Subject: Flameproof servo motor for our solvent-ink presses

Hello,

We build printing presses that run on solvent inks, often round the clock, and the crews wipe everything down with the same solvents. We need a flameproof servo motor with its pinion to drive a printing unit: 1,200 a year.

It must give 12 N m continuously at standstill, 43.5 N m at peak, and run up to 4,500 rpm, in air of 0 to 40 °C. Our drive has a 750 V DC bus and supplies 9.8 A continuous and 44.3 A peak. It reads a resolver (7 V, 10 kHz), a winding temperature sensor and a small memory with the motor's data. The drive does the stopping; nothing has to hold with the power off.

Vapour will get inside, so the enclosure must meet IEC 60079-1 and bear 15 bar from within.

The press has a 110 mm locating hole and four M10 threads on a 165 mm circle. The screws go in from the motor's side. The pinion has 29 teeth, module 2.5, 20 degrees, lying 36 to 66 mm in front of the mounting face. Our fitters change pinions on site and may not open the enclosure to do it.

Behind the mounting face there is 425 mm. From the shaft's axis there is 80 mm to three sides and 145 mm to the fourth. One fitter lifts the motor in, so 25 kg at most with its pinion.

Two cables arrive, 13 mm for power and 10 mm for signals. They usually leave toward the shaft end, but some presses need one of the other three directions. Electricians must connect them without reaching the winding. We also need an outer earth point for a 4 mm² conductor.

Yours is a motor works with a small assembly bench, so please plan no tooling that needs more than our volume to pay for itself.

Regards,
Engineering, press division

# The design

**What the tooth and the explosion do to the motor**

Two loads set the structure. The first is the pinion. Its pitch radius is 2.5 × 29 / 2 = 36.25 mm, so 43.5 N m makes 1,200 N along the pitch circle and 1,200 / cos 20° = 1,280 N on the tooth. The middle of the teeth lies 51 mm in front of the mounting face. The second is 15 bar inside: on a 125 mm bore that is 18.4 kN trying to push the ends off.

**Torque at standstill, without a fan**

The continuous torque is wanted at standstill, where a fan on the shaft moves no air. A separately driven fan needs its own flameproof motor in the few centimetres left behind this one. So the body cools itself through its skin and the flange.

I choose a rotor 83 mm across the magnets and 112 mm long. 12 N m then asks for a shear in the gap of 12 / (2 × 0.00061 m³) = 10 kPa, which suits a motor without forced cooling. Peak torque asks for 36 kPa. Eight poles run in twelve slots with one coil of 22 turns on each tooth. A winding spread over several teeth would have crossing heads and would be slower to make on a small bench; here the heads stand only 10 mm beyond the sheets.

I estimate 91 V per 1,000 rpm between lines. At 4,500 rpm that peaks at 91 × 4.5 × 1.41 = 580 V, below the 750 V bus. The same constant gives √3 × 91 / 104.7 = 1.5 N m per ampere, so 9.8 A makes about 14.7 N m cold.

Twelve slots against eight poles cog every 15 degrees. I split the rotor into four packs, each turned 3.75 degrees from the last. One sheet with four keyways does this on a straight key. At top speed a 23 g magnet pulls outward with about 200 N. Two layers of glass tape, 0.4 mm in all, carry that at about 23 MPa, so the glue doesn't have to.

**A square body with its corners missing**

The M10 heads sit at a radius of 82.5 mm and reach in to 74.5 mm. A round body thick enough to hold the tie screws at a radius of 72.7 mm would foul them. A body 138 mm across, with its corners cut back to faces 90 mm wide, puts the ties beside the corners and leaves a straight channel behind each mounting screw.

A cast barrel 226 mm deep, with 2 degrees of draft on its core, would grow 7.9 mm a side. An extrusion has no draft, and its eight tie holes come with the profile. So the stator housing is sawn from 6063-T6 and bored, and the stator is shrunk in with 0.18 mm of interference. A hot housing loses about 0.1 mm of that, so a small key backs it up.

The shields, rear housing, cover and terminal box are gravity die castings in A356, hardened to T6. Their shapes need ribs and bosses, and 1,200 a year suits simple steel dies. I allow at least 1 mm of stock on the fits and joint faces.

Four M8 and four M6 tie screws hold the body together, outside the O-rings. I tighten them to only 12 and 5 N m, because the aluminium stretches them further when hot. That still clamps with about 47 kN (torque / 0.2 d), or about 33 kN at 0 °C, against the 18.4 kN.

**Keeping the flame behind the joints**

The housing and the castings meet in spigots with 0.08 to 0.16 mm of play across. Past the O-ring there is 12.6 mm of plain metal, and 9.6 mm on the terminal box. The rings are fluororubber because of the solvents, though it swells in ketones and esters, which many inks contain.

The shaft needs a long, close bore that never touches. Placed in front of the bearing, 25 mm of bore would push that bearing back and raise its peak load from 1.76 to 1.99 kN. I put the bore behind it, in the retainer that clamps the bearing anyway. The shaft has 0.3 mm of play there over more than 25 mm. At the worst tolerances I estimate 0.06 to 0.26 mm a side, where the standard allows 0.05 to 0.27. That is too close for an estimate: the tolerances must be summed, and the retainer's fits tightened if needed. The lip seal in front keeps dirt out and counts for nothing against flame.

**Shaft, bearings and a pinion that comes off**

The front bearing, a 6206, is fixed both ways. The 6205 behind floats against a wave spring, since housing and shaft grow differently. Their middles are 215.5 mm apart and the tooth acts 81 mm ahead of the front one, which gives 1.76 kN in front and 0.48 kN behind.

Teeth cut on the shaft would save a joint, but then a worn tooth means opening the enclosure. So the pinion is a separate piece in 16MnCr5, hobbed, case-hardened and ground, on a 24 mm shaft end. At peak the 8 × 7 × 40 key carries 3.6 kN on about 32 × 3 mm, or 38 MPa. The shaft is C45; at the inner end of its keyway it bends at about 54 MPa, or some 120 with notches and torsion, against a fatigue strength of about 240. The shaft stops 0.5 mm short of the recess floor, so the end washer pulls the pinion against its shoulder.

**Turning the cables without opening the motor**

Cables sealed straight into the body would fix their direction. Instead a hood with both glands sits on a square of four screws, so it turns in quarters. Beneath it a 12.5 mm bushing plate closes the neck. The leads pass through 10.5 mm of sealing cement, and the electrician has only terminals and earth lugs to wire.

The phases go down through a plug and a sleeve in the rear shield to the winding. The signals go back to a board behind the resolver, which joins the leads and is to hold the memory. I expect air of up to 95 °C there, so its chips and capacitors, not in the model yet, must be of grades for 125 °C. Its small plugs are a type for 105 °C, since the common ones for 85 °C would fall 10 °C short.

**Building and servicing it**

The wound stator drops into the hot housing from the rear. The rotor, already in the front shield, is guided in from the front; it clears the stator by 0.6 mm a side and the magnets pull hard, so this needs a guide. Then come the rear shield, rear housing, resolver and board. The bushing plate's harness has to be plugged in from the open rear before the cover closes. The pinion goes on last. To take it off, a fitter undoes two screws and sets a puller behind the teeth.

The two kinds of lamination are stamped, 268,800 of each a year. The end insulators are moulded in a small tool, and the slot films are die cut. Discs, retainer and bushing plate are turned, and the small plates are laser cut.

**Where it stands**

What must still change below isn't in the model that follows. The seal rubber, memory chip, open sums and tests hold up its release, and no press may run the motor without the guard locks named at the end.

- 12 and 43.5 N m: the first is covered on paper at 9.8 A, with about 13 N m once the magnets are hot. The peak isn't shown: 1.5 × 44.3 = 66 N m ignores saturation, which must be worked out. Both are to be tested hot.
- 4,500 rpm on 750 V: covered on paper, with a 580 V peak at no load; to be tested under load.
- 0 to 40 °C: to be tested. The copper alone loses about 3 × 9.8² × 0.5 Ω = 144 W. The slot films hold the winding to 130 °C, where the thermistors trip. The skin temperature must be measured too.
- Round the clock: at 12 N m the front bearing carries 0.49 kN, good for over 200,000 h at 4,500 rpm. The life of its grease and the lip seal must be worked out.
- IEC 60079-1 and 15 bar: to be tested. The housing's wall at the corner channels, 4.9 mm, sees about 19 MPa, and the shrink fit adds roughly 100 (0.18 / 124 × 70 GPa). 6063-T6 yields at about 170, so this uneven wall must be worked out before release. The hood's 5 mm roof is the weakest flat wall, at 52 to 85 MPa depending on how firmly its edge is held.
- Resolver, temperature and memory signals: wired, but the memory chip must still be put on the board. The board's plugs may get 10 °C hotter than the hottest air I expect round them.
- Mounting and pinion position: met, with a 110 mm pilot, 11 mm holes on 165 mm and teeth from 36 to 66 mm.
- Pinion changed from outside: met, as both its screws are outside.
- Length: met with the cables toward the shaft end, 383 mm over the cover screws. Missed with the hood turned back: the power gland reaches 390 mm, and the 35 mm left is too little for its 13 mm cable to bend.
- Sides: met with the cables toward the shaft end, 72 mm on three and 130.5 mm over the hood's plate. Missed with the hood turned sideways: the power gland alone reaches 80 mm, and its cable needs more.
- Mass: met. The pieces add up to 20.8 kg with the pinion, 4.2 kg below the limit; a first motor must still be weighed.
- Cables in four directions: the hood turns to all four, but sideways and back the press must leave room for the cables' bends. For a side exit, keep the hood facing the shaft end and bend the cables over the body, where 230 mm lie free ahead of the power gland. For a rear exit I must ask you: can they run straight on through an opening behind the motor?
- Wiring away from the winding: met, as the bushing plate closes the neck.
- Outer earth: met, on the flange's edge. A 4 mm² conductor, about 2.6 mm thick, has 5 mm between the screw and the saddle's side.
- Solvents: open. O-rings and shaft seal are fluororubber; the paint is to be tested. Please name your solvents: if ketones or esters are among them, rings and seal must be of another rubber, tested in them, which may cost more.
- Tooling: not costed. Dies, stamping tools and moulds must be priced against 1,200 a year before they are ordered.

The shaft coasts when power fails, because the drive can't be relied on to stop it then. So that no hand meets a turning pinion or roller, the press's guards need explosion-protected locks that stay shut without power and open only at standstill. The guards are yours, so I make these locks a condition of use in the motor's manual; please tell me whether your presses have them.

design.py (build123d, millimetres) builds the pieces and their assembly, and ends with product, the parts list, where each made piece names the folder of its shop programs. Its other words: bodies: what moves as one, the first standing still; joins: how the copies of a body hold; joints: a tree, each at 0 in the pose drawn; cables: drawn only; order: each copy with the way it comes from, and how far; show: about six seconds of the product at work; stands: false if it is held, hung or bolted down; mounted: what a wall, door or bench holds; part_of: the larger machine; in_place: wound, tied or threaded where it sits; yearly: how many are made in a year; spec: the ratings, loads, sizes and flows of such a product; drives: what moves each axis; tolerances: datums, sizes and fits that matter, by piece. Part 1 of 3:

FILE: design.py
"""Flameproof AC servo motor, 144 mm flange, 12 N m, resolver feedback, with a 29-tooth spur pinion.

Motor frame: z runs along the shaft from the flange face, y points to the terminal box.
Profiles are lists of (radius, z); a third number is the radius of that corner.
"""
import math

from build123d import *


FLANGE, FLANGE_T, FLANGE_CORNER, FLANGE_EDGE = 144, 12, 14, 1
BOLT_CIRCLE, BOLT_HOLE, BOLT_SPOT, BOLT_SPOT_DEPTH = 165, 11, 20, 1
PILOT_D, PILOT_H, RECESS_D, RECESS_DEPTH, RECESS_HUB_D, RECESS_HUB_Z = 110, 3.5, 100, 14, 60, -5
SHIELD_RIBS, RECESS_RIB_H = 8, 7
SHAFT_END_D, SHAFT_END_L = 24, 50
KEY_W, KEY_H, KEY_L, KEYWAY_DEPTH, HUB_KEYWAY_DEPTH = 8, 7, 40, 4, 3.3

# Body, from the flange face back
FRAME, FRAME_FACE, CHANNEL_R, FRAME_EDGE_R = 138, 90, 9, 1
FRONT_SHIELD_T, HOUSING_L, REAR_SHIELD_T, REAR_L, COVER_T = 24, 226, 10, 112, 9
HOUSING_Z = -FRONT_SHIELD_T
REAR_SHIELD_Z = HOUSING_Z - HOUSING_L
REAR_Z = REAR_SHIELD_Z - REAR_SHIELD_T
COVER_Z = REAR_Z - REAR_L
TIE_NEAR, TIE_FAR, TIE_HOLE = 38, 62, 9
LOWER_TIES = [(side * x, -y) for x, y in ((TIE_NEAR, TIE_FAR), (TIE_FAR, TIE_NEAR)) for side in (-1, 1)]
UPPER_TIES = [(x, -y) for x, y in LOWER_TIES]  # their heads are sunk under the rear housing
LOWER_TIE_THREAD, UPPER_TIE_THREAD, TIE_HEAD_BORE, TIE_HEAD_DEPTH = 17, 12, 10.6, 6.2
BASE_T, BARREL_D, BARREL_DRAFT, BARREL_FOOT = 9, 110, 0.8, 6
RIBS, RIB_CIRCLE, RIB_TIP_R, RIB_FLANK, COVER_LUG_T = 6, 119, 4.8, 30, 6
PEDESTAL_W, PEDESTAL_L, PEDESTAL_Y = 92, 99, 72
SEAL_MARK_D, SEAL_MARK_DEPTH, SEAL_MARK_Z = 17, 0.5, -230

# Terminal box
BOX_D, BOX_Y, BOX_AT, BOX_H, BOX_DRAFT = 88, 88, -50, 42, 1.5
BOX_LUG, BOX_LUG_R, BOX_LUG_T = 37.5, 6, 6
BOX_LUGS = [(x * BOX_LUG, y * BOX_LUG) for x, y in ((1, 1), (-1, 1), (-1, -1), (1, -1))]
ENTRY_FACE, ENTRY_W, ENTRY_NECK, ENTRY_LIP, ENTRY_Z = 50, 77, 64, 3, 21
POWER_ENTRY_X, POWER_ENTRY_D, SIGNAL_ENTRY_X, SIGNAL_ENTRY_D, ENTRY_THREAD = 16, 25, -18.5, 20, 12
POWER_CABLE_D, SIGNAL_CABLE_D = 13, 10

# Castings: draft, machining stock, inside corners
DRAFT, CORE_DRAFT, STOCK, CAST_R, BLEND = 1.5, 2, 1.5, 3, 1.5

# Flame paths: spigots with 0.08 to 0.16 of play across, and 12.5 of metal past the O-ring (9.5 on the small box)
FLAME_PLAY, SPIGOT_L, SPIGOT_CHAMFER, LEAD_IN = 0.08, 18, 0.6, 0.8
FRAME_SEAT_D, BARREL_SEAT_D, BOX_SEAT_D, BOX_SPIGOT_L = 125, 98, 78, 15
CORD, GROOVE_DEPTH, GROOVE_W, GROOVE_AT = 2, 1.5, 2.8, 2

# Bearings 6206 and 6205, lip seal DIN 3760, circlips DIN 471: (bore, outside, width)
FRONT_BEARING, FRONT_BEARING_Z = (30, 62, 16), -22
REAR_BEARING, REAR_BEARING_Z = (25, 52, 15), -238
LIP_SEAL, LIP_SEAL_Z, CIRCLIP_ROOM_D, RING_RELIEF_D = (30, 47, 7), RECESS_HUB_Z - 0.5, 42, 54
FRONT_CLIP, REAR_CLIP = (28.6, 1.5, 5, 3.5), (23.9, 1.2, 4.4, 3)  # groove, thickness, lug, width
WAVE_SPRING_H, SHIM = 2.4, (42, 51.8, 0.5)  # the spring is 4.8 high when free, and bears on a steel shim
FRONT_SPIGOT_Z = HOUSING_Z - SPIGOT_L

# The retainer clamps the front bearing's outer ring; its spigot and its 25 long bore round the shaft are flame paths
RETAINER_D, RETAINER_T, RETAINER_CIRCLE, RETAINER_HUB_D, RETAINER_HUB_L = 84, 6, 73, 48, 13
RETAINER_SPIGOT_L, RETAINER_GAP, RETAINER_PLAY = 14.5, 0.5, 0.01
RETAINER_Z = FRONT_BEARING_Z - FRONT_BEARING[2] - RETAINER_SPIGOT_L
FRONT_HUB_Z = RETAINER_Z + RETAINER_GAP
GLAND_PATH_D, GLAND_PATH_PLAY = 37, 0.3  # the shaft stays 0.05 clear all round (IEC 60079-1)

# Stator: 12 slots, one coil of 22 turns on each tooth, star connected, 91 V per 1000 rpm
SHEET, SHEETS, STACK_Z = 0.5, 224, -82
STACK_L = SHEET * SHEETS
STATOR_D, STATOR_SHRINK, STATOR_BORE, EXTRUDED_BORE = 124, 0.18, 85, 121  # the hot housing takes 0.1 off the shrink fit
SLOTS, TOOTH_W, SLOT_TOP, SLOT_BOTTOM, SLOT_MOUTH, SLOT_R = 12, 12, 45, 55.5, 3.5, 1.3
STATOR_KEY, STATOR_KEY_L, NOTCH_W, NOTCH_DEPTH, HOUSING_KEYWAY_R = 3, 36, 3.1, 3.2, 61.95
LINER_T, WEDGE_T, WEDGE_W, STRIP_CORNER, SEPARATOR_T, SEPARATOR_W = 0.3, 1, 11, 1, 0.5, 9
INSULATOR_D, INSULATOR_BORE, INSULATOR_T, INSULATOR_H = 117.4, 86, 2, 11
WINDING_L = STACK_L + 2 * INSULATOR_T
COIL_INNER, COIL_OUTER, COIL_GAP, COIL_HEAD = 46.2, 53.4, 0.3, 8

# Rotor: 8 poles of bread-loaf magnets, north and south in turn, under a glass bandage, 0.0042 kg m2
POLES, CORE_FLATS, CORE_BORE, CORE_PRESS, CORE_HOLE, CORE_HOLE_CIRCLE = 8, 73, 36, 0.05, 8, 53
MAGNET_W, MAGNET_L, MAGNET_D, NIB_H, BANDAGE_T = 26, 27.5, 83, 1, 0.4
DISC_D, DISC_T, COLLAR_D, COLLAR_L, SHOULDER_D, TAIL_D = 72, 6, 42, 8, 31, 20

# Against cogging the rotor is skewed in four packs: each sits on the key by another of the sheet's four keyways
PACKS, CORE_KEY, CORE_KEYWAY_DEPTH, SHEET_KEYWAY_DEPTH, SHEET_KEYWAY_W = 4, (10, 8, 110), 5, 3.3, 10.1  # key DIN 6885: width, height, length
PACK_L, SKEW_STEP = STACK_L / PACKS, 360 / math.lcm(SLOTS, POLES) / PACKS
KEYWAY_ANGLES = [k * (360 / PACKS + SKEW_STEP) for k in range(PACKS)]

# Rear chamber: size 21 resolver (bore, outside, length) and feedback board
WALL_Z, WALL_T, CHAMBER_D = -45, 10, 95.4
RESOLVER, RESOLVER_AT, RESOLVER_BORE, RESOLVER_HUB_D = (17, 52, 26), -57, 33, 66
RESOLVER_Z = REAR_Z + RESOLVER_AT
RESOLVER_ROTOR_L, NUT_THREAD, NUT_PITCH, NUT_D, NUT_T = 24, 15, 1, 25, 5
CLAMP_CIRCLE, CLAMP_BORE, CLAMP_T, CLAMP_GAP = 59, 46, 7, 0.5
CLAMP_Z = RESOLVER_Z - RESOLVER[2]
STANDOFF_THREAD, STANDOFF_L, BOARD_D, BOARD_T = 3, 8, 68, 1.6
BOARD_Z = CLAMP_Z - CLAMP_T - STANDOFF_L
INNER_SCREW_CIRCLE, INNER_BOSS_D, INNER_BOSS_Z, INNER_SPOT_D, INNER_SPOT_DEPTH = 80.6, 12, -21, 11, 1
LEAD_HOLE_D, LEAD_HOLE_Y, SENSOR_HOLE_D, SENSOR_HOLE_Y, SLEEVE_WALL, SLEEVE_L = 10, 38, 6, 40, 0.9, 15

# Bushing plate in the neck of the box, with two potted wells under the terminal blocks
PLATE_Y, PLATE_T, PLATE_SCREW_X, PLATE_HEAD_BORE, PLATE_HEAD_DEPTH = 60, 12.5, 31.5, 10, 6
WELL_D, WELL_X, WELL_Y, EAR_Y, EARTH_Y = 13, 16.5, 16, 8.5, 23
WINDOW_W, WINDOW_L = 49, 21  # the plate's seat is a flame path, with 8 of metal from a window to a screw hole (IEC 60079-1)
BLOCK_W, BLOCK_L, BLOCK_H, BLOCK_Y, POLE_PITCH, EAR_T = 14, 26, 24, 9.5, 8.2, 6
PHASE_PLUG, PHASE_PLUG_PITCH = (7, 18, 27), 5.7  # thickness, width, length when mated

# Pinion
TEETH, MODULE, PRESSURE_ANGLE, BACKLASH = 29, 2.5, 20, 0.15
PINION_D = MODULE * (TEETH + 2)
PINION_L, PINION_W, HUB_D, PINION_RECESS_D, PINION_RECESS_Z, SET_SCREW_Z, SET_SCREW_D = 66, 30, 58, 42, 50.5, 27, 8
END_WASHER_D, END_WASHER_T = 36, 6

# Plates (length, width, y, z) and outer earth terminal
PLATE_SHEET, PLATE_CORNER = 1, 1
RATING_PLATE, APPROVAL_PLATE, RIVET_PITCH, RIVET_D = (74, 39, -5, -63), (78, 32, -24, -140), 68, 2.5
WARNING_PLATE = (74, 29, 0.5)
EARTH_X, EARTH_Z, EARTH_SEAT_Y, EARTH_SEAT_W = -40, -FLANGE_T / 2, 71, 18
SADDLE = (17, 11.5, 8, 1)  # length, width, height, sheet
EARTH_WASHER, EARTH_CLAMP_CORNER = (13.5, 11.5, 4), 1.5

PITCH = {3: 0.5, 4: 0.7, 5: 0.8, 6: 1, 8: 1.25}
CLEARANCE = {3: 3.4, 4: 4.5, 5: 5.5, 6: 6.6, 8: 9}
TAP_DRILL = {3: 2.5, 4: 3.3, 5: 4.2, 6: 5, 8: 6.8}
THREAD_DEPTH = {3: 8, 4: 8, 5: 12, 6: 16, 8: 19}
UP, DOWN = (Align.CENTER, Align.CENTER, Align.MIN), (Align.CENTER, Align.CENTER, Align.MAX)


# ---------------------------------------------------------------- sketches and features that pieces share

def lean(height, angle=CORE_DRAFT):
    return height * math.tan(math.radians(angle))


def polar(radius, angle):
    return radius * math.cos(math.radians(angle)), radius * math.sin(math.radians(angle))


def bolt_circle(diameter, count, start=0):
    return [polar(diameter / 2, start + 360 * k / count) for k in range(count)]


def outline(points, plane=Plane.XY):
    with BuildSketch(plane) as sketch:
        with BuildLine():
            Polyline(*[p[:2] for p in points], close=True)
        make_face()
        for x, y, radius in (p for p in points if len(p) == 3):
            fillet(sketch.vertices().sort_by_distance((x, y, 0))[0], radius)
    return sketch.sketch


def section(points):
    return outline(points, Plane.XZ)


def inside(profile):
    """All between a profile and the axis."""
    return section([(0, profile[0][1]), *profile, (0, profile[-1][1])])


def outside(profile, far=120):
    """All between a profile and the air round the piece."""
    return section([(far, profile[0][1]), *profile, (far, profile[-1][1])])


def drilled_depth(size, depth):
    return depth + 2 * PITCH[size]


def tapped_hole(size, depth=None):
    """A blind thread down from z = 0, with the tap drill's run-on and point."""
    depth, core = depth or THREAD_DEPTH[size], TAP_DRILL[size] / 2
    floor = drilled_depth(size, depth)
    with BuildPart() as hole:
        revolve(section([(0, 0), (size / 2, 0), (size / 2, -depth), (core, -depth), (core, -floor), (0, -floor - lean(core, 20))]), Axis.Z)
    return hole.part


def under(z, points):
    """Places on a face that looks toward -z."""
    return [Location((x, y, z), (180, 0, 0)) for x, y in points]


def spigot(seat_d, z, way, length=SPIGOT_L):
    """A spigot's profile from its shoulder at z to its end, without the groove."""
    r = (seat_d - FLAME_PLAY) / 2
    return [(r, z), (r, z + way * (length - SPIGOT_CHAMFER)), (r - SPIGOT_CHAMFER, z + way * length)]


def o_ring_groove(seat_d, z, way):
    root = seat_d / 2 - GROOVE_DEPTH
    return [(root, z + way * GROOVE_AT), (root, z + way * (GROOVE_AT + GROOVE_W))]


def groove_ring(seat_d, z, way):
    return outside(o_ring_groove(seat_d, z, way), seat_d / 2)


def bore(diameter, z, way, depth):
    """A seat's profile from its mouth at z, with a lead-in."""
    r = diameter / 2
    return [(r + LEAD_IN, z), (r, z + way * LEAD_IN), (r, z + way * depth)]


def cast_ring(radius, z, end):
    """The stock for a spigot that stands on the face at z, with draft and a blended foot."""
    foot, sunk = radius + lean(abs(end - z)), z - math.copysign(1, end - z)
    return inside([(foot + 2, sunk), (foot + 2, z), (foot, z, BLEND), (radius, end)])


def frame_points(grow=0):
    """The square with four corner channels."""
    far, near = FRAME / 2 + grow, FRAME_FACE / 2 + grow
    corner = [(far, near, FRAME_EDGE_R + grow), (near, near, CHANNEL_R - grow), (near, far, FRAME_EDGE_R + grow)]
    return [(c * x - s * y, s * x + c * y, r) for c, s in ((1, 0), (0, 1), (-1, 0), (0, -1)) for x, y, r in corner]


def barrel_section(z):
    """The round barrel with its six screw ribs."""
    root = BARREL_D / 2 - 5
    apex = RIB_CIRCLE / 2 + RIB_TIP_R / math.sin(math.radians(RIB_FLANK))
    half = lean(apex - root, RIB_FLANK)
    with BuildSketch(Plane.XY.offset(z)) as sketch:
        Circle(BARREL_D / 2)
        with PolarLocations(0, RIBS):
            add(outline([(root, -half), (apex, 0, RIB_TIP_R), (root, half)]))
        fillet([v for v in sketch.vertices() if math.hypot(v.X, v.Y) < BARREL_D / 2 + 0.1], CAST_R + 0.5)
    return sketch.sketch


def box_section(plane):
    """The round box with its four screw lugs."""
    reach = BOX_LUG * math.sqrt(2)
    with BuildSketch(plane) as sketch:
        Circle(BOX_D / 2)
        for angle in (45, 135):
            SlotCenterToCenter(2 * reach, 2 * BOX_LUG_R, rotation=angle)
        fillet([v for v in sketch.vertices() if math.hypot(v.X, v.Y) < BOX_D / 2 + 0.1 and min(abs(v.X), abs(v.Y)) > 1], 5)
    return sketch.sketch


# ---------------------------------------------------------------- front shield

FRONT_PILOT = [(PILOT_D / 2 - 0.5, PILOT_H), (PILOT_D / 2, PILOT_H - 0.5), (PILOT_D / 2, 0)]
FRONT_SEAL_BORE = bore(LIP_SEAL[1], RECESS_HUB_Z, -1, RECESS_HUB_Z - LIP_SEAL_Z + LIP_SEAL[2])
FRONT_BEARING_BORE = [*bore(FRONT_BEARING[1], FRONT_HUB_Z, 1, FRONT_BEARING_Z - FRONT_HUB_Z), (RING_RELIEF_D / 2, FRONT_BEARING_Z),
                      (RING_RELIEF_D / 2, FRONT_BEARING_Z + 2), (CIRCLIP_ROOM_D / 2, FRONT_BEARING_Z + 2), (CIRCLIP_ROOM_D / 2, FRONT_SEAL_BORE[-1][1] + 1)]
RETAINER_SCREWS = bolt_circle(RETAINER_CIRCLE, 4, 45)
FLANGE_HOLES = bolt_circle(BOLT_CIRCLE, 4, 45)


def front_shield_casting():
    top, end, hub_end, web = PILOT_H + STOCK, FRONT_SPIGOT_Z - STOCK, FRONT_HUB_Z - STOCK, -RECESS_DEPTH - 6
    pilot, ring, core, seat = PILOT_D / 2 + STOCK, FRAME_SEAT_D / 2 + 1, CIRCLIP_ROOM_D / 2 - STOCK, FRONT_BEARING[1] / 2 - 1
    hub, rim, step = RETAINER_D / 2, FRAME_SEAT_D / 2 - 5.5, FRONT_BEARING_Z - STOCK
    with BuildPart() as casting:
        with BuildSketch(Plane.XY.offset(-FLANGE_T)):
            RectangleRounded(FLANGE, FLANGE, FLANGE_CORNER)
        extrude(amount=FLANGE_T - FLANGE_EDGE, taper=DRAFT)
        extrude(casting.faces().sort_by(Axis.Z)[-1], amount=FLANGE_EDGE + STOCK, taper=45)
        neck = outline(frame_points(lean(FRONT_SHIELD_T - FLANGE_T, DRAFT)), Plane.XY.offset(-FLANGE_T))
        extrude(neck, amount=FRONT_SHIELD_T - FLANGE_T + STOCK, dir=(0, 0, -1), taper=DRAFT)
        fillet([e for e in casting.edges().filter_by_position(Axis.Z, -FLANGE_T, -FLANGE_T) if max(abs(e.center().X), abs(e.center().Y)) < FRAME / 2 + 0.5
                and math.hypot(e.center().X, e.center().Y) < BOLT_CIRCLE / 2 + 1], BLEND)
        revolve(cast_ring(pilot, STOCK, top), Axis.Z)
        revolve(cast_ring(ring, HOUSING_Z - STOCK, end), Axis.Z)
        revolve(inside([(rim - 1, end), (rim - 1, hub_end)]), Axis.Z)
        revolve(inside([(RECESS_D / 2, top), (RECESS_D / 2 - lean(top + RECESS_DEPTH), -RECESS_DEPTH, CAST_R),  # the recess inside the pilot
                        (RECESS_HUB_D / 2 + lean(RECESS_DEPTH), -RECESS_DEPTH, CAST_R), (RECESS_HUB_D / 2, RECESS_HUB_Z, 1),
                        (core + lean(FLANGE_T), RECESS_HUB_Z), (core, -FLANGE_T), (core + lean(FLANGE_T), step),
                        (seat - lean(step - hub_end), step, 1), (seat, hub_end)]), Axis.Z, mode=Mode.SUBTRACT)
        revolve(section([(hub, hub_end), (hub + lean(web - hub_end), web, CAST_R), (rim - lean(web - end), web, CAST_R),  # round the bearing's hub
                         (rim, end), (rim, hub_end)]), Axis.Z, mode=Mode.SUBTRACT)
        with BuildSketch(Plane.XY.offset(-RECESS_DEPTH - 1)):  # ribs in the recess
            with PolarLocations((RECESS_D + RECESS_HUB_D) / 4, SHIELD_RIBS):
                Rectangle((RECESS_D - RECESS_HUB_D) / 2 + 4, 4)
        extrude(amount=RECESS_RIB_H + 1, taper=3)
        fillet([e for e in casting.edges(Select.NEW) if e.center().Z < RECESS_RIB_H - RECESS_DEPTH - 0.1], BLEND)
    return casting.part


def make_front_shield():
    with BuildPart() as shield:
        add(front_shield_casting())
        revolve(outside([(0, 10), (0, PILOT_H), *FRONT_PILOT]), Axis.Z, mode=Mode.SUBTRACT)
        hub = [(RETAINER_D / 2 + 5, FRONT_SPIGOT_Z), (RETAINER_D / 2 + 5, FRONT_HUB_Z), (0, FRONT_HUB_Z), (0, FRONT_HUB_Z - 10)]
        revolve(outside([*spigot(FRAME_SEAT_D, HOUSING_Z, -1), *hub]), Axis.Z, mode=Mode.SUBTRACT)
        revolve(groove_ring(FRAME_SEAT_D, HOUSING_Z, -1), Axis.Z, mode=Mode.SUBTRACT)
        for profile in (FRONT_SEAL_BORE, FRONT_BEARING_BORE):
            revolve(inside(profile), Axis.Z, mode=Mode.SUBTRACT)
        with Locations(under(-FLANGE_T, FLANGE_HOLES)):
            CounterBoreHole(BOLT_HOLE / 2, BOLT_SPOT / 2, BOLT_SPOT_DEPTH, FLANGE_T + 1)
        for z, points, size, depth in ((HOUSING_Z, LOWER_TIES, 8, LOWER_TIE_THREAD), (HOUSING_Z, UPPER_TIES, 6, UPPER_TIE_THREAD), (FRONT_HUB_Z, RETAINER_SCREWS, 5, None)):
            with Locations(under(z, points)):
                add(tapped_hole(size, depth), mode=Mode.SUBTRACT)
        with Locations(Location((EARTH_X, EARTH_SEAT_Y, EARTH_Z), (-90, 0, 0))):  # bare seat of the earth terminal
            Box(EARTH_SEAT_W, FLANGE_T + 2, 2, align=UP, mode=Mode.SUBTRACT)
            add(tapped_hole(5), mode=Mode.SUBTRACT)
    return shield.part


# ---------------------------------------------------------------- stator housing, from its front face back

HOUSING_FRONT_BORE = bore(FRAME_SEAT_D, 0, -1, SPIGOT_L + 1)
HOUSING_REAR_BORE = [*bore(FRAME_SEAT_D, -HOUSING_L, 1, SPIGOT_L + 1), (STATOR_D / 2, SPIGOT_L + 3 - HOUSING_L), (STATOR_D / 2, STACK_Z - HOUSING_Z)]
RIVETS = [(APPROVAL_PLATE[2], APPROVAL_PLATE[3] + side * RIVET_PITCH / 2) for side in (-1, 1)]
RIVET_DEPTH = 6.5


def housing_section():
    with BuildSketch() as sketch:
        add(outline(frame_points()))
        Circle(EXTRUDED_BORE / 2, mode=Mode.SUBTRACT)
        with Locations(LOWER_TIES + UPPER_TIES):
            Circle(TIE_HOLE / 2, mode=Mode.SUBTRACT)
    return sketch.sketch


def make_stator_housing():
    with BuildPart() as housing:
        extrude(housing_section(), amount=HOUSING_L, dir=(0, 0, -1))
        for profile in (HOUSING_FRONT_BORE, HOUSING_REAR_BORE):
            revolve(inside(profile), Axis.Z, mode=Mode.SUBTRACT)
        with BuildSketch():  # keyway through the shoulder that the stator seats on
            Rectangle(HOUSING_KEYWAY_R, NOTCH_W, align=(Align.MIN, Align.CENTER))
        extrude(amount=STACK_Z - HOUSING_Z, mode=Mode.SUBTRACT)
        with Locations(Plane.YZ.offset(FRAME / 2)):
            with Locations([(y, z - HOUSING_Z) for y, z in RIVETS]):
                Hole(RIVET_D / 2, RIVET_DEPTH)
        with BuildSketch(Plane.YZ.offset(-FRAME / 2)):  # shallow round recess
            with Locations((0, SEAL_MARK_Z - HOUSING_Z)):
                Circle(SEAL_MARK_D / 2)
        extrude(amount=SEAL_MARK_DEPTH, mode=Mode.SUBTRACT)
    return housing.part


# ---------------------------------------------------------------- rear shield, from its seat on the stator housing

REAR_SHIELD_END = -REAR_SHIELD_T - SPIGOT_L
REAR_HUB_Z = REAR_BEARING_Z - REAR_SHIELD_Z + 2
SPRING_SEAT_Z = REAR_BEARING_Z - REAR_BEARING[2] - WAVE_SPRING_H - SHIM[2] - REAR_SHIELD_Z
REAR_BEARING_BORE = bore(REAR_BEARING[1], REAR_HUB_Z, -1, REAR_HUB_Z - SPRING_SEAT_Z)
SHAFT_HOLE_D = 30
INNER_SCREWS = bolt_circle(INNER_SCREW_CIRCLE, 4, 45)


def rear_shield_casting():
    top, end, web, back = SPIGOT_L + STOCK, REAR_SHIELD_END - STOCK, -3, -REAR_SHIELD_T - STOCK
    ring, rim, hub, seat = FRAME_SEAT_D / 2 + 1, FRAME_SEAT_D / 2 - 5.5, REAR_BEARING[1] / 2 + 5, REAR_BEARING[1] / 2 - 1
    collar, lip, floor = BARREL_SEAT_D / 2 + 1, BARREL_SEAT_D / 2 - 5, SPRING_SEAT_Z + STOCK
    with BuildPart() as casting:
        extrude(outline(frame_points(), Plane.XY.offset(back)), amount=REAR_SHIELD_T + 2 * STOCK, dir=(0, 0, 1), taper=1)
        revolve(cast_ring(ring, STOCK, top), Axis.Z)
        revolve(cast_ring(collar, back, end), Axis.Z)
        revolve(inside([(rim, top), (rim - lean(top - web), web, CAST_R), (hub + lean(REAR_HUB_Z - web), web, 1), (hub, REAR_HUB_Z, 1),
                        (seat, REAR_HUB_Z), (seat - lean(REAR_HUB_Z - floor), floor, 1), (SHAFT_HOLE_D / 2 + lean(floor - back), floor),
                        (SHAFT_HOLE_D / 2, back), (lip - lean(back - end), back, 1), (lip, end)]), Axis.Z, mode=Mode.SUBTRACT)
        with BuildSketch(Plane.XY.offset(end)):  # bosses for the rear housing's inner screws
            with Locations(INNER_SCREWS):
                Circle(INNER_BOSS_D / 2)
        extrude(amount=back - end + 1, taper=-CORE_DRAFT)
    return casting.part


def make_rear_shield():
    with BuildPart() as shield:
        add(rear_shield_casting())
        revolve(outside([*spigot(FRAME_SEAT_D, 0, 1), (0, SPIGOT_L), (0, SPIGOT_L + 10)]), Axis.Z, mode=Mode.SUBTRACT)
        revolve(outside([*spigot(BARREL_SEAT_D, -REAR_SHIELD_T, -1), (0, REAR_SHIELD_END), (0, REAR_SHIELD_END - 10)]), Axis.Z, mode=Mode.SUBTRACT)
        revolve(groove_ring(FRAME_SEAT_D, 0, 1), Axis.Z, mode=Mode.SUBTRACT)
        revolve(groove_ring(BARREL_SEAT_D, -REAR_SHIELD_T, -1), Axis.Z, mode=Mode.SUBTRACT)
        revolve(inside(REAR_BEARING_BORE), Axis.Z, mode=Mode.SUBTRACT)
        with Locations(LOWER_TIES):
            Hole(TIE_HOLE / 2)
        with Locations(under(-REAR_SHIELD_T, UPPER_TIES)):
            CounterBoreHole(CLEARANCE[6] / 2, TIE_HEAD_BORE / 2, TIE_HEAD_DEPTH, REAR_SHIELD_T + 1)
        with Locations(under(REAR_SHIELD_END, INNER_SCREWS)):
            add(tapped_hole(6), mode=Mode.SUBTRACT)
        with Locations((0, LEAD_HOLE_Y)):
            Hole(LEAD_HOLE_D / 2)
    return shield.part


# ---------------------------------------------------------------- rear housing, from its front face back

BOX_PLANE = Plane((0, BOX_Y, BOX_AT), x_dir=(1, 0, 0), z_dir=(0, 1, 0))
HUB_END_Z = RESOLVER_AT - RESOLVER[2] + CLAMP_GAP
BARREL_FRONT_BORE = bore(BARREL_SEAT_D, 0, -1, SPIGOT_L + 1)
BARREL_REAR_BORE = bore(BARREL_SEAT_D, -REAR_L, 1, SPIGOT_L + 1)
RESOLVER_SEAT = bore(RESOLVER[1], HUB_END_Z, 1, RESOLVER_AT - HUB_END_Z)
BOX_SEAT = bore(BOX_SEAT_D, 0, -1, BOX_Y - PLATE_Y)
COVER_SCREWS = bolt_circle(RIB_CIRCLE, RIBS)
CLAMP_SCREWS = bolt_circle(CLAMP_CIRCLE, 3, 90)
PLATE_SCREWS = [(-PLATE_SCREW_X, 0), (PLATE_SCREW_X, 0)]


def front_chamber():
    r = CHAMBER_D / 2
    with BuildPart() as room:
        revolve(inside([(r, STOCK), (r - lean(STOCK - WALL_Z, 1), WALL_Z, 2)]), Axis.Z)
        with BuildSketch(Plane.XY.offset(INNER_BOSS_Z)):
            with PolarLocations(INNER_SCREW_CIRCLE / 2 + 4, 4, 45):
                SlotCenterToCenter(8, INNER_BOSS_D)
        extrude(amount=WALL_Z - INNER_BOSS_Z - 1, taper=-CORE_DRAFT, mode=Mode.SUBTRACT)
        fillet([e for e in room.edges(Select.NEW) if e.center().Z < INNER_BOSS_Z - 1], BLEND)
    return room.part


def rear_chamber():
    """The room round the resolver's hub"""
    r, hub, seat, back, end = CHAMBER_D / 2, RESOLVER_HUB_D / 2, RESOLVER[1] / 2 - 1, WALL_Z - WALL_T, -REAR_L - STOCK
    mouth, floor = HUB_END_Z - STOCK, RESOLVER_AT - STOCK
    with BuildPart() as room:
        revolve(inside([(r, end), (r - lean(back - end, 1), back, 0.8), (hub + lean(back - mouth), back, 0.8), (hub, mouth), (seat, mouth),
                        (seat - lean(floor - mouth, 1), floor), (CLAMP_BORE / 2, floor), (CLAMP_BORE / 2 - lean(WALL_Z - floor), WALL_Z)]), Axis.Z)
    return room.part


def neck_pocket():
    """The room under the box, with a window to each chamber"""
    floor = PLATE_Y - BOX_Y + STOCK
    with BuildPart() as room:
        with BuildSketch(BOX_PLANE.offset(STOCK)):
            Circle(BOX_SEAT_D / 2 - 1)
        extrude(amount=floor - STOCK, taper=DRAFT)
        fillet(room.edges().group_by(Axis.Y)[0], BLEND)
        with BuildSketch(BOX_PLANE.offset(floor)):
            with GridLocations(0, WALL_T + WINDOW_L + 1, 1, 2):
                RectangleRounded(WINDOW_W, WINDOW_L, 6)
        extrude(amount=-24.5, taper=DRAFT)
    return room.part


def rear_housing_outside():
    end, front, back = -REAR_L - STOCK, PEDESTAL_W / 2, PEDESTAL_W / 2 - lean(PEDESTAL_L + STOCK, 1)
    with BuildPart() as body:
        extrude(outline(frame_points(), Plane.XY.offset(STOCK)), amount=BASE_T + STOCK, dir=(0, 0, -1), taper=1)
        extrude(barrel_section(end), amount=-end - BASE_T + 1, dir=(0, 0, 1), taper=-BARREL_DRAFT)
        foot = BARREL_D / 2 + lean(REAR_L - BASE_T, BARREL_DRAFT)
        revolve(inside([(foot + BARREL_FOOT, -BASE_T), (foot - 1, -BASE_T - BARREL_FOOT - 1)]), Axis.Z)
        pedestal = outline([(-front, STOCK), (front, STOCK), (back, -PEDESTAL_L, 2), (-back, -PEDESTAL_L, 2)], Plane.XZ.offset(-PEDESTAL_Y))
        extrude(pedestal, amount=PEDESTAL_Y - 20, dir=(0, -1, 0))
        fillet([e for e in body.edges(Select.NEW) if e.center().Z < -BASE_T - BARREL_FOOT - 1], BLEND)
        extrude(box_section(BOX_PLANE.offset(STOCK)), amount=BOX_Y + STOCK - PEDESTAL_Y + 0.5, dir=(0, -1, 0), taper=-1)
        fillet(body.edges(Select.NEW), BLEND)
    return body.part


def rear_housing_casting():
    with BuildPart() as casting:
        add(rear_housing_outside())
        for room in (front_chamber(), rear_chamber(), neck_pocket()):
            add(room, mode=Mode.SUBTRACT)
    return casting.part


def make_rear_housing():
    with BuildPart() as housing:
        add(rear_housing_casting())
        for face in (Plane.XY, Plane.XY.offset(-REAR_L).reverse(), BOX_PLANE):
            split(bisect_by=face, keep=Keep.BOTTOM)
        for profile in (BARREL_FRONT_BORE, BARREL_REAR_BORE, [(RESOLVER_HUB_D / 2 + 2, HUB_END_Z - 3), (RESOLVER_HUB_D / 2 + 2, HUB_END_Z), *RESOLVER_SEAT]):
            revolve(inside(profile), Axis.Z, mode=Mode.SUBTRACT)
        revolve(BOX_PLANE * inside(BOX_SEAT), Axis(BOX_PLANE.origin, BOX_PLANE.z_dir), mode=Mode.SUBTRACT)
        with Locations(LOWER_TIES):
            Hole(TIE_HOLE / 2, BASE_T + 0.1)
        with Locations(under(WALL_Z - WALL_T, INNER_SCREWS)):
            CounterBoreHole(CLEARANCE[6] / 2, INNER_SPOT_D / 2, INNER_SPOT_DEPTH, -WALL_Z)
        with Locations((0, SENSOR_HOLE_Y, WALL_Z)):
            Hole(SENSOR_HOLE_D / 2, WALL_T + 1)
        for z, points, size in ((-REAR_L, COVER_SCREWS, 5), (HUB_END_Z, CLAMP_SCREWS, 3)):
            with Locations(under(z, points)):
                add(tapped_hole(size), mode=Mode.SUBTRACT)
        for plane, points in ((BOX_PLANE, BOX_LUGS), (BOX_PLANE.offset(PLATE_Y - BOX_Y), PLATE_SCREWS)):
            with Locations([plane.location * Pos(x, y) for x, y in points]):
                add(tapped_hole(5), mode=Mode.SUBTRACT)
    return housing.part


# ---------------------------------------------------------------- rear cover, from its seat

def rear_cover_casting():
    top, ring, rim = SPIGOT_L + STOCK, BARREL_SEAT_D / 2 + 1, BARREL_SEAT_D / 2 - 5
    with BuildPart() as casting:
        extrude(barrel_section(STOCK), amount=COVER_LUG_T + STOCK, dir=(0, 0, -1), taper=1)
        revolve(inside([(BARREL_D / 2 - 0.2, -COVER_LUG_T), (BARREL_D / 2 - 0.2 - lean(COVER_T - COVER_LUG_T), -COVER_T, 1.5)]), Axis.Z)
        revolve(cast_ring(ring, STOCK, top), Axis.Z)
        revolve(inside([(rim, top), (rim - lean(top + 1), -1, CAST_R)]), Axis.Z, mode=Mode.SUBTRACT)  # a floor of 8 for 15 bar
    return casting.part


def make_rear_cover():
    with BuildPart() as cover:
        add(rear_cover_casting())
        revolve(outside([*spigot(BARREL_SEAT_D, 0, 1), (0, SPIGOT_L), (0, SPIGOT_L + 10)]), Axis.Z, mode=Mode.SUBTRACT)
        revolve(groove_ring(BARREL_SEAT_D, 0, 1), Axis.Z, mode=Mode.SUBTRACT)
        with Locations(COVER_SCREWS):
            Hole(CLEARANCE[5] / 2)
    return cover.part


# ---------------------------------------------------------------- terminal box, from its seat up; the entries face -y

ENTRIES = [(POWER_ENTRY_X, POWER_ENTRY_D), (SIGNAL_ENTRY_X, SIGNAL_ENTRY_D)]
ENTRY_PITCH, ENTRY_STOCK, ENTRY_DEPTH = 1.5, 2, 36


def terminal_box_casting():
    end, ring, rim, roof = -BOX_SPIGOT_L - STOCK, BOX_SEAT_D / 2 + 1, BOX_SEAT_D / 2 - 4.5, BOX_H - 5
    face, lip, neck = -ENTRY_FACE - ENTRY_STOCK, -ENTRY_FACE + ENTRY_LIP, ENTRY_NECK / 2
    flare = ENTRY_W / 2 - neck
    with BuildPart() as casting:
        extrude(box_section(Plane.XY.offset(-STOCK)), amount=BOX_LUG_T + STOCK, dir=(0, 0, 1), taper=1)
        with BuildSketch(Plane.XY.offset(-STOCK)) as hood:
            Circle(BOX_D / 2 - 0.2)
            half = [(neck, -10), (neck, lip + 3, 4), (neck + flare, lip, BLEND), (neck + flare, face)]
            add(outline([*half, *[(-p[0], *p[1:]) for p in half[::-1]]]))
            fillet([v for v in hood.vertices() if abs(abs(v.X) - neck) < 0.01 and abs(math.hypot(v.X, v.Y) - BOX_D / 2) < 0.5], 6)
        extrude(amount=BOX_H + STOCK, taper=1)
        revolve(cast_ring(ring, -STOCK, end), Axis.Z)
        revolve(inside([(rim + lean(-end, 1), end), (rim - lean(roof, 1), roof, CAST_R)]), Axis.Z, mode=Mode.SUBTRACT)
    return casting.part


def make_terminal_box():
    with BuildPart() as box:
        add(terminal_box_casting())
        revolve(outside([*spigot(BOX_SEAT_D, 0, -1, BOX_SPIGOT_L), (0, -BOX_SPIGOT_L), (0, -BOX_SPIGOT_L - 10)]), Axis.Z, mode=Mode.SUBTRACT)
        revolve(groove_ring(BOX_SEAT_D, 0, -1), Axis.Z, mode=Mode.SUBTRACT)
        split(bisect_by=Plane.XZ.offset(ENTRY_FACE), keep=Keep.BOTTOM)
        with Locations(BOX_LUGS):
            Hole(CLEARANCE[5] / 2, BOX_LUG_T + 0.1)
        for x, size in ENTRIES:  # gland threads, ISO 965 M25 x 1.5 and M20 x 1.5
            with Locations(Location((x, -ENTRY_FACE, ENTRY_Z), (90, 0, 0))):
                CounterBoreHole((size - ENTRY_PITCH) / 2, size / 2, ENTRY_THREAD, ENTRY_DEPTH)
    return box.part


# ---------------------------------------------------------------- pinion

PINION_OUTSIDE = [(HUB_D / 2 - 1, 0), (HUB_D / 2, 1), (HUB_D / 2, PINION_L - PINION_W), (PINION_D / 2 - 1, PINION_L - PINION_W),
                  (PINION_D / 2, PINION_L - PINION_W + 1), (PINION_D / 2, PINION_L - 1), (PINION_D / 2 - 1, PINION_L)]
PINION_INSIDE = [*bore(PINION_RECESS_D, PINION_L, -1, PINION_L - PINION_RECESS_Z), (SHAFT_END_D / 2, PINION_RECESS_Z), *bore(SHAFT_END_D, 0, 1, 1)[1::-1]]


def tooth_gap():
    """The gap between two involute flanks, about +x."""
    pitch_r, angle = MODULE * TEETH / 2, math.radians(PRESSURE_ANGLE)
    base, root, tip = pitch_r * math.cos(angle), pitch_r - 1.25 * MODULE, PINION_D / 2 + 0.5
    half = (math.pi * MODULE / 2 + BACKLASH) / 2 / pitch_r - (math.tan(angle) - angle)
    rolls = [math.sqrt((tip / base) ** 2 - 1) * k / 6 for k in range(7)]
    flank = [polar(base * math.hypot(1, roll), math.degrees(half + roll - math.atan(roll))) for roll in rolls]
    foot = (root, flank[0][1] - 0.8)
    with BuildSketch() as gap:
        with BuildLine():
            Spline(*flank)
            RadiusArc(foot, flank[0], 1)
            mirror(about=Plane.XZ)
            for x, y in (foot, flank[-1]):
                Line((x, y), (x, -y))
        make_face()
    return gap.sketch


def make_pinion():
    with BuildPart() as pinion:
        revolve(section(PINION_OUTSIDE + PINION_INSIDE), Axis.Z)
        with BuildSketch(Plane.XY.offset(PINION_L)):
            with PolarLocations(0, TEETH, 180 / TEETH):
                add(tooth_gap())
        extrude(amount=-PINION_W, mode=Mode.SUBTRACT)
        with BuildSketch():
            Rectangle(SHAFT_END_D / 2 + HUB_KEYWAY_DEPTH, KEY_W, align=(Align.MIN, Align.CENTER))
        extrude(amount=PINION_RECESS_Z, mode=Mode.SUBTRACT)
        with BuildSketch(Plane.YZ):  # set screw on the key
            with Locations((0, SET_SCREW_Z)):
                Circle(SET_SCREW_D / 2)
        extrude(amount=HUB_D, mode=Mode.SUBTRACT)
    return pinion.part


END_WASHER = [(CLEARANCE[8] / 2, 0), (END_WASHER_D / 2 - 0.5, 0), (END_WASHER_D / 2, 0.5), (END_WASHER_D / 2, END_WASHER_T - 0.5),
              (END_WASHER_D / 2 - 0.5, END_WASHER_T), (9, END_WASHER_T), (CLEARANCE[8] / 2, END_WASHER_T - 9 + CLEARANCE[8] / 2)]  # countersunk for ISO 10642 M8


def make_end_washer():
    with BuildPart() as washer:
        revolve(section(END_WASHER), Axis.Z)
    return washer.part


# ---------------------------------------------------------------- rotor

CORE_FRONT_Z, CORE_MID_Z, CORE_REAR_Z = STACK_Z + DISC_T, STACK_Z - STACK_L / 2, STACK_Z - STACK_L - DISC_T
REAR_BEARING_END = REAR_BEARING_Z - REAR_BEARING[2]
NUT_Z = RESOLVER_Z - 1 - RESOLVER_ROTOR_L
SHAFT_TAIL_Z = NUT_Z - NUT_T - 2
RELIEF_W, RELIEF_DEPTH = 2, 0.2
SHAFT_STEPS = [  # diameter, from, to
    (SHAFT_END_D, SHAFT_END_L, 0),
    (FRONT_BEARING[0], 0, FRONT_BEARING_Z - FRONT_BEARING[2]),
    (GLAND_PATH_D - GLAND_PATH_PLAY, FRONT_BEARING_Z - FRONT_BEARING[2], CORE_FRONT_Z + COLLAR_L),
    (COLLAR_D, CORE_FRONT_Z + COLLAR_L, CORE_FRONT_Z),
    (CORE_BORE + CORE_PRESS, CORE_FRONT_Z, CORE_REAR_Z - 1),
    (SHOULDER_D, CORE_REAR_Z - 1, REAR_BEARING_Z),
    (REAR_BEARING[0], REAR_BEARING_Z, REAR_BEARING_END - 4),
    (TAIL_D, REAR_BEARING_END - 4, RESOLVER_Z - 1),
    (RESOLVER[0] - 0.02, RESOLVER_Z - 1, NUT_Z + RELIEF_W),
    (NUT_THREAD, NUT_Z + RELIEF_W, SHAFT_TAIL_Z)]
SHAFT_SEATS = [SHAFT_STEPS[k] for k in (0, 1, 2, 4, 6, 8)]  # ground: pinion, front bearing and seal, flame path, core, rear bearing, resolver
SHAFT_GROOVES = [  # diameter, from, width
    (FRONT_CLIP[0], FRONT_BEARING_Z, FRONT_CLIP[1] + 0.1), (REAR_CLIP[0], REAR_BEARING_END - REAR_CLIP[1] - 0.1, REAR_CLIP[1] + 0.1),
    *[(d - 2 * RELIEF_DEPTH, rear if rear > CORE_FRONT_Z else front - RELIEF_W, RELIEF_W) for d, front, rear in SHAFT_SEATS],
    (NUT_THREAD - 1.5 * NUT_PITCH, NUT_Z, RELIEF_W)]
SHAFT_KEYWAYS = [  # diameter, middle, length, width, depth
    (SHAFT_END_D, SHAFT_END_L / 2, KEY_L, KEY_W, KEYWAY_DEPTH), (CORE_BORE, CORE_MID_Z, CORE_KEY[2], CORE_KEY[0], CORE_KEYWAY_DEPTH)]
SHAFT_CHAMFER, FRONT_CENTRE_D, TAIL_CENTRE_D = 0.5, 10, 5.3


def shaft_profile(seat_stock=0):
    """From the drive end to the tail, each step with a lead-in on the side that its part comes from."""
    points = []
    for step in SHAFT_STEPS:
        diameter, front, rear = step
        stock = seat_stock if step in SHAFT_SEATS else 0
        r, lead = diameter / 2 + stock, SHAFT_CHAMFER + stock
        points += [(r - lead, front), (r, front - lead)] if front > CORE_FRONT_Z else [(r, front)]
        points += [(r, rear + lead), (r - lead, rear)] if rear < CORE_FRONT_Z else [(r, rear)]
    return points


def centre_depth(diameter):
    """Of a 60 degree centre, down to its point."""
    return diameter / 2 / math.tan(math.radians(30))


def make_shaft():
    with BuildPart() as shaft:
        revolve(inside(shaft_profile()), Axis.Z)
        for diameter, z, width in SHAFT_GROOVES:
            revolve(outside([(diameter / 2, z), (diameter / 2, z + width)], diameter / 2 + 2), Axis.Z, mode=Mode.SUBTRACT)
        for diameter, z, length, width, depth in SHAFT_KEYWAYS:
            with BuildSketch(Plane.YZ.offset(diameter / 2 - depth)):
                with Locations((0, z)):
                    SlotOverall(length, width, rotation=90)
            extrude(amount=depth + 1, mode=Mode.SUBTRACT)
        with Locations((0, 0, SHAFT_END_L)):  # centre hole DIN 332 DS M8
            add(tapped_hole(8), mode=Mode.SUBTRACT)
        for diameter, z, way in ((FRONT_CENTRE_D, SHAFT_END_L, -1), (TAIL_CENTRE_D, SHAFT_TAIL_Z, 1)):
            revolve(section([(0, z), (diameter / 2, z), (0, z + way * centre_depth(diameter))]), Axis.Z, mode=Mode.SUBTRACT)
    return shaft.part


def core_points():
    """An octagon with a nib at each corner, between which the magnets lie."""
    flat, side = CORE_FLATS / 2, MAGNET_W / 2 + 0.1
    pole = [(flat + NIB_H, -side), (flat, -side), (flat, side), (flat + NIB_H, side)]
    return [(c * x - s * y, s * x + c * y) for c, s in bolt_circle(2, POLES) for x, y in pole]


def sheet_keyway_points():
    mouth, top, side = CORE_BORE / 2 - 2, CORE_BORE / 2 + SHEET_KEYWAY_DEPTH, SHEET_KEYWAY_W / 2
    return [(mouth, -side), (top, -side, 0.4), (top, side, 0.4), (mouth, side)]


CORE_HOLES = bolt_circle(CORE_HOLE_CIRCLE, PACKS, 180 / PACKS)


def make_rotor_lamination():
    with BuildPart() as sheet:
        with BuildSketch():
            add(outline(core_points()))
            Circle(CORE_BORE / 2, mode=Mode.SUBTRACT)
            with Locations([Rot(0, 0, angle) for angle in KEYWAY_ANGLES]):
                add(outline(sheet_keyway_points()), mode=Mode.SUBTRACT)
            with Locations(CORE_HOLES):
                Circle(CORE_HOLE / 2, mode=Mode.SUBTRACT)
        extrude(amount=SHEET)
    return sheet.part


DISC_OUTSIDE = [(DISC_D / 2 - 0.5, 0), (DISC_D / 2, 0.5), (DISC_D / 2, DISC_T - 0.5), (DISC_D / 2 - 0.5, DISC_T)]
DISC_BORE = [(CORE_BORE / 2 + 0.5, DISC_T), (CORE_BORE / 2, DISC_T - 0.5), (CORE_BORE / 2, 0.5), (CORE_BORE / 2 + 0.5, 0)]


def make_balancing_disc():
    with BuildPart() as disc:
        revolve(section(DISC_OUTSIDE + DISC_BORE), Axis.Z)
    return disc.part


def make_magnet():
    with BuildPart() as magnet:
        with BuildSketch():
            Circle(MAGNET_D / 2)
            with Locations((CORE_FLATS / 2, 0)):
                Rectangle(MAGNET_D, MAGNET_W, align=(Align.MIN, Align.CENTER), mode=Mode.INTERSECT)
        extrude(amount=MAGNET_L)
    return magnet.part


def tube(inner, outer, length):
    with BuildPart() as ring:
        Cylinder(outer / 2, length, align=UP)
        Hole(inner / 2)
    return ring.part


def make_rotor_bandage():
    return tube(MAGNET_D, MAGNET_D + 2 * BANDAGE_T, STACK_L)


# ---------------------------------------------------------------- stator

HALF_SLOT = 180 / SLOTS


def slot_half(radius):
    """Half the slot's width, at that distance along its middle line."""
    return lean(radius, HALF_SLOT) - TOOTH_W / 2 / math.cos(math.radians(HALF_SLOT))


def slot_points():
    half = [(STATOR_BORE / 2 - 2, SLOT_MOUTH / 2), (SLOT_TOP, SLOT_MOUTH / 2), (SLOT_TOP, slot_half(SLOT_TOP)), (SLOT_BOTTOM, slot_half(SLOT_BOTTOM), SLOT_R)]
    return [*[(p[0], -p[1], *p[2:]) for p in half], *half[::-1]]


def slotted_ring(outer, inner):
    with BuildSketch() as ring:
        Circle(outer / 2)
        Circle(inner / 2, mode=Mode.SUBTRACT)
        with PolarLocations(0, SLOTS, HALF_SLOT):
            add(outline(slot_points()), mode=Mode.SUBTRACT)
    return ring.sketch


def make_stator_lamination():
    with BuildPart() as sheet:
        with BuildSketch():
            add(slotted_ring(STATOR_D + STATOR_SHRINK, STATOR_BORE))
            with Locations((STATOR_D / 2, 0)):  # lines up the stack, and takes the key that keeps it from turning
                Rectangle(2 * NOTCH_DEPTH, NOTCH_W, mode=Mode.SUBTRACT)
        extrude(amount=SHEET)
    return sheet.part


def make_end_insulator():
    with BuildPart() as insulator:
        extrude(slotted_ring(INSULATOR_D, INSULATOR_BORE), amount=INSULATOR_T)
        with BuildSketch(Plane.XY.offset(INSULATOR_T)):  # the rim and the flags keep the coil heads in place
            Circle(INSULATOR_D / 2 - 0.2)
            Circle(INSULATOR_D / 2 - 2, mode=Mode.SUBTRACT)
            with PolarLocations(INSULATOR_BORE / 2 + 0.95, SLOTS):
                Rectangle(1.5, TOOTH_W + 2)
        extrude(amount=INSULATOR_H - INSULATOR_T, taper=1)
    return insulator.part


LINER_TOP = SLOT_TOP + 0.1  # the liner laps over the edges of the wedge


def make_slot_liner():
    slant = math.radians(HALF_SLOT)
    tip, corner = (LINER_TOP, slot_half(LINER_TOP)), (SLOT_BOTTOM, slot_half(SLOT_BOTTOM), SLOT_R)
    inner_tip = (tip[0] + LINER_T * math.sin(slant), tip[1] - LINER_T * math.cos(slant))
    inner_corner = (SLOT_BOTTOM - LINER_T, slot_half(SLOT_BOTTOM - LINER_T) - LINER_T / math.cos(slant), SLOT_R - LINER_T)
    half = [corner, tip, inner_tip, inner_corner]
    with BuildPart() as liner:
        extrude(outline([*half, *[(p[0], -p[1], *p[2:]) for p in half[::-1]]]), amount=WINDING_L, dir=(0, 0, 1))
    return liner.part

def slot_strip(width, thickness):
    with BuildPart() as strip:
        with BuildSketch():
            RectangleRounded(WINDING_L, width, STRIP_CORNER)
        extrude(amount=thickness)
    return strip.part


def make_slot_wedge():
    return slot_strip(WEDGE_W, WEDGE_T)


def make_phase_separator():
    return slot_strip(SEPARATOR_W, SEPARATOR_T)


def make_coil():
    """22 turns of enamelled wire round the tooth that points along +x, drawn as one solid"""
    with BuildPart() as coil:
        for radius in (COIL_INNER, COIL_OUTER):
            half = lean(radius, HALF_SLOT) - COIL_GAP
            with BuildSketch(Plane.YZ.offset(radius)):
                RectangleRounded(2 * half, WINDING_L + 2 * COIL_HEAD, COIL_HEAD + 1)
        loft(ruled=True)
        Box(STATOR_D, TOOTH_W + 2 * LINER_T, WINDING_L, mode=Mode.SUBTRACT)
    return coil.part


BEAD_L, BEAD_W, BEAD_T = 6, 3, 2.5


def make_thermistor():
    with BuildPart() as sensor:
        with BuildSketch():
            RectangleRounded(BEAD_L, BEAD_W, 1)
        extrude(amount=BEAD_T)
    return sensor.part


def sleeve(hole):
    """Guards the leads from the edges of a drilled hole."""
    return tube(hole - 2 * SLEEVE_WALL, hole - 0.1, SLEEVE_L)


def make_lead_sleeve():
    return sleeve(LEAD_HOLE_D)


def make_sensor_sleeve():
    return sleeve(SENSOR_HOLE_D)


# ---------------------------------------------------------------- bearing retainer, resolver clamp, board and bushing plate

RETAINER_SPIGOT_D = FRONT_BEARING[1] - RETAINER_PLAY
RETAINER_OUTSIDE = [(RETAINER_SPIGOT_D / 2 - 0.5, RETAINER_SPIGOT_L), (RETAINER_SPIGOT_D / 2, RETAINER_SPIGOT_L - 0.5), (RETAINER_SPIGOT_D / 2, 0),
                    (RETAINER_D / 2 - 0.5, 0), (RETAINER_D / 2, -0.5), (RETAINER_D / 2, 0.5 - RETAINER_T), (RETAINER_D / 2 - 0.5, -RETAINER_T),
                    (RETAINER_HUB_D / 2, -RETAINER_T), (RETAINER_HUB_D / 2, 0.5 - RETAINER_HUB_L), (RETAINER_HUB_D / 2 - 0.5, -RETAINER_HUB_L)]
RETAINER_INSIDE = [*bore(GLAND_PATH_D, -RETAINER_HUB_L, 1, RETAINER_HUB_L + RETAINER_SPIGOT_L - 1),
                   (RING_RELIEF_D / 2, RETAINER_SPIGOT_L - 1), (RING_RELIEF_D / 2, RETAINER_SPIGOT_L)]


def make_bearing_retainer():
    with BuildPart() as retainer:
        revolve(section(RETAINER_OUTSIDE + RETAINER_INSIDE), Axis.Z)
        with Locations(RETAINER_SCREWS):
            Hole(CLEARANCE[5] / 2)
    return retainer.part


STANDOFFS = bolt_circle(CLAMP_CIRCLE, 3, 30)
CLAMP_OUTSIDE = [(RESOLVER_HUB_D / 2 - 0.3, 0), (RESOLVER_HUB_D / 2, -0.3), (RESOLVER_HUB_D / 2, 0.3 - CLAMP_T), (RESOLVER_HUB_D / 2 - 0.3, -CLAMP_T)]
CLAMP_INSIDE = [(CLAMP_BORE / 2 + 0.3, -CLAMP_T), (CLAMP_BORE / 2, 0.3 - CLAMP_T), (CLAMP_BORE / 2, -0.3), (CLAMP_BORE / 2 + 0.3, 0)]


def make_resolver_clamp():
    with BuildPart() as clamp:
        revolve(section(CLAMP_OUTSIDE + CLAMP_INSIDE), Axis.Z)
        with Locations(CLAMP_SCREWS):
            Hole(CLEARANCE[3] / 2)
        with Locations(STANDOFFS):
            Hole(STANDOFF_THREAD / 2)
    return clamp.part


# The board lies with its parts toward the cover, so its y runs against the motor's.
BOARD_HOLES, BOARD_HOLE_D, BOARD_FLAT_Y = [(x, -y) for x, y in STANDOFFS], 3.2, -21
BOARD_WINDOW, BOARD_WINDOW_D = (-18.5, 4), 10
PLUGS = {"Harness plug": (12, -5, BOARD_FLAT_Y + 0.6, 0), "Resolver plug": (6, -9, BOARD_WINDOW[1], -90), "Thermistor plug": (2, 13.5, BOARD_FLAT_Y + 0.6, 0)}  # ways, mouth x, y, turn
PLUG_PITCH, PLUG_H, PLUG_OUT, SOCKET_L = 2, 4.8, 2, 7.6


def make_feedback_board():
    with BuildPart() as board:
        with BuildSketch():
            Circle(BOARD_D / 2)
            split(bisect_by=Plane.XZ.offset(-BOARD_FLAT_Y), keep=Keep.BOTTOM)
            with Locations(BOARD_WINDOW):  # the resolver's lead comes through
                Circle(BOARD_WINDOW_D / 2, mode=Mode.SUBTRACT)
            with Locations(BOARD_HOLES):
                Circle(BOARD_HOLE_D / 2, mode=Mode.SUBTRACT)
        extrude(amount=BOARD_T)
    return board.part


def plug(ways):
    """A keyed 2 mm plug in its side-entry socket, whose mouth faces -y. Only the socket is soldered; the two are drawn as one"""
    with BuildPart() as pair:
        Box(PLUG_PITCH * (ways + 1) - 0.1, SOCKET_L, PLUG_H, align=(Align.CENTER, Align.MIN, Align.MIN))
        with Locations((0, 0, PLUG_H / 2)):
            Box(PLUG_PITCH * (ways + 1) - 0.6, PLUG_OUT, PLUG_H - 0.6, align=(Align.CENTER, Align.MAX, Align.CENTER))
    return pair.part


def make_harness_plug():
    return plug(PLUGS["Harness plug"][0])


def make_resolver_plug():
    return plug(PLUGS["Resolver plug"][0])


def make_thermistor_plug():
    return plug(PLUGS["Thermistor plug"][0])


PLATE_R = (BOX_SEAT_D - FLAME_PLAY) / 2
PLATE_OUTSIDE = [(PLATE_R - 0.6, 0), (PLATE_R, 0.6), (PLATE_R, PLATE_T - 0.6), (PLATE_R - 0.6, PLATE_T)]
WELLS = [(WELL_X, -WELL_Y), (-WELL_X, WELL_Y)]
EARS = [(WELL_X, EAR_Y), (-WELL_X, -EAR_Y)]
EARTH_POINTS = [(0, EARTH_Y), (0, -EARTH_Y)]
BLOCK_SPIGOT_L, PLATE_THREAD = 2, 7.5  # 10.5 of cement and 3 of metal under each thread keep the flame in


def make_bushing_plate():
    with BuildPart() as plate:
        revolve(inside(PLATE_OUTSIDE), Axis.Z)
        with Locations((0, 0, PLATE_T)):
            with Locations(PLATE_SCREWS):
                CounterBoreHole(CLEARANCE[5] / 2, PLATE_HEAD_BORE / 2, PLATE_HEAD_DEPTH)
            with Locations(WELLS):
                Hole(WELL_D / 2)
            with Locations(EARS + EARTH_POINTS):
                add(tapped_hole(4, PLATE_THREAD), mode=Mode.SUBTRACT)
    return plate.part


PHASE_LEAD_D, HARNESS_D, PHASE_PITCH = 3, 4, 3.8


def potting(leads, diameter):
    with BuildPart() as resin:
        Cylinder(WELL_D / 2, PLATE_T - BLOCK_SPIGOT_L, align=UP)
        with Locations(leads):
            Hole(diameter / 2)
    return resin.part


def make_power_potting():
    return potting([(0, k * PHASE_PITCH) for k in (-1, 0, 1)], PHASE_LEAD_D)


def make_signal_potting():
    return potting([(0, 0)], HARNESS_D)


def make_phase_plug():
    """A keyed socket and its latched plug, from z = 0 down. Only the socket is cemented; the two are drawn as one"""
    thickness, width, length = PHASE_PLUG
    with BuildPart() as pair:
        Box(thickness, width, length / 2, align=DOWN)
        Box(thickness - 1, width - 1, length, align=DOWN)
        with Locations((-thickness / 2, 0, -length / 2)):
            Box(5, 5, length / 2)
    return pair.part


POWER_POLES = [(0, k * POLE_PITCH) for k in (-1, 0, 1)]
SIGNAL_POLES = [(x, 3.8 * (2.5 - k)) for x in (-3, 3) for k in range(6)]
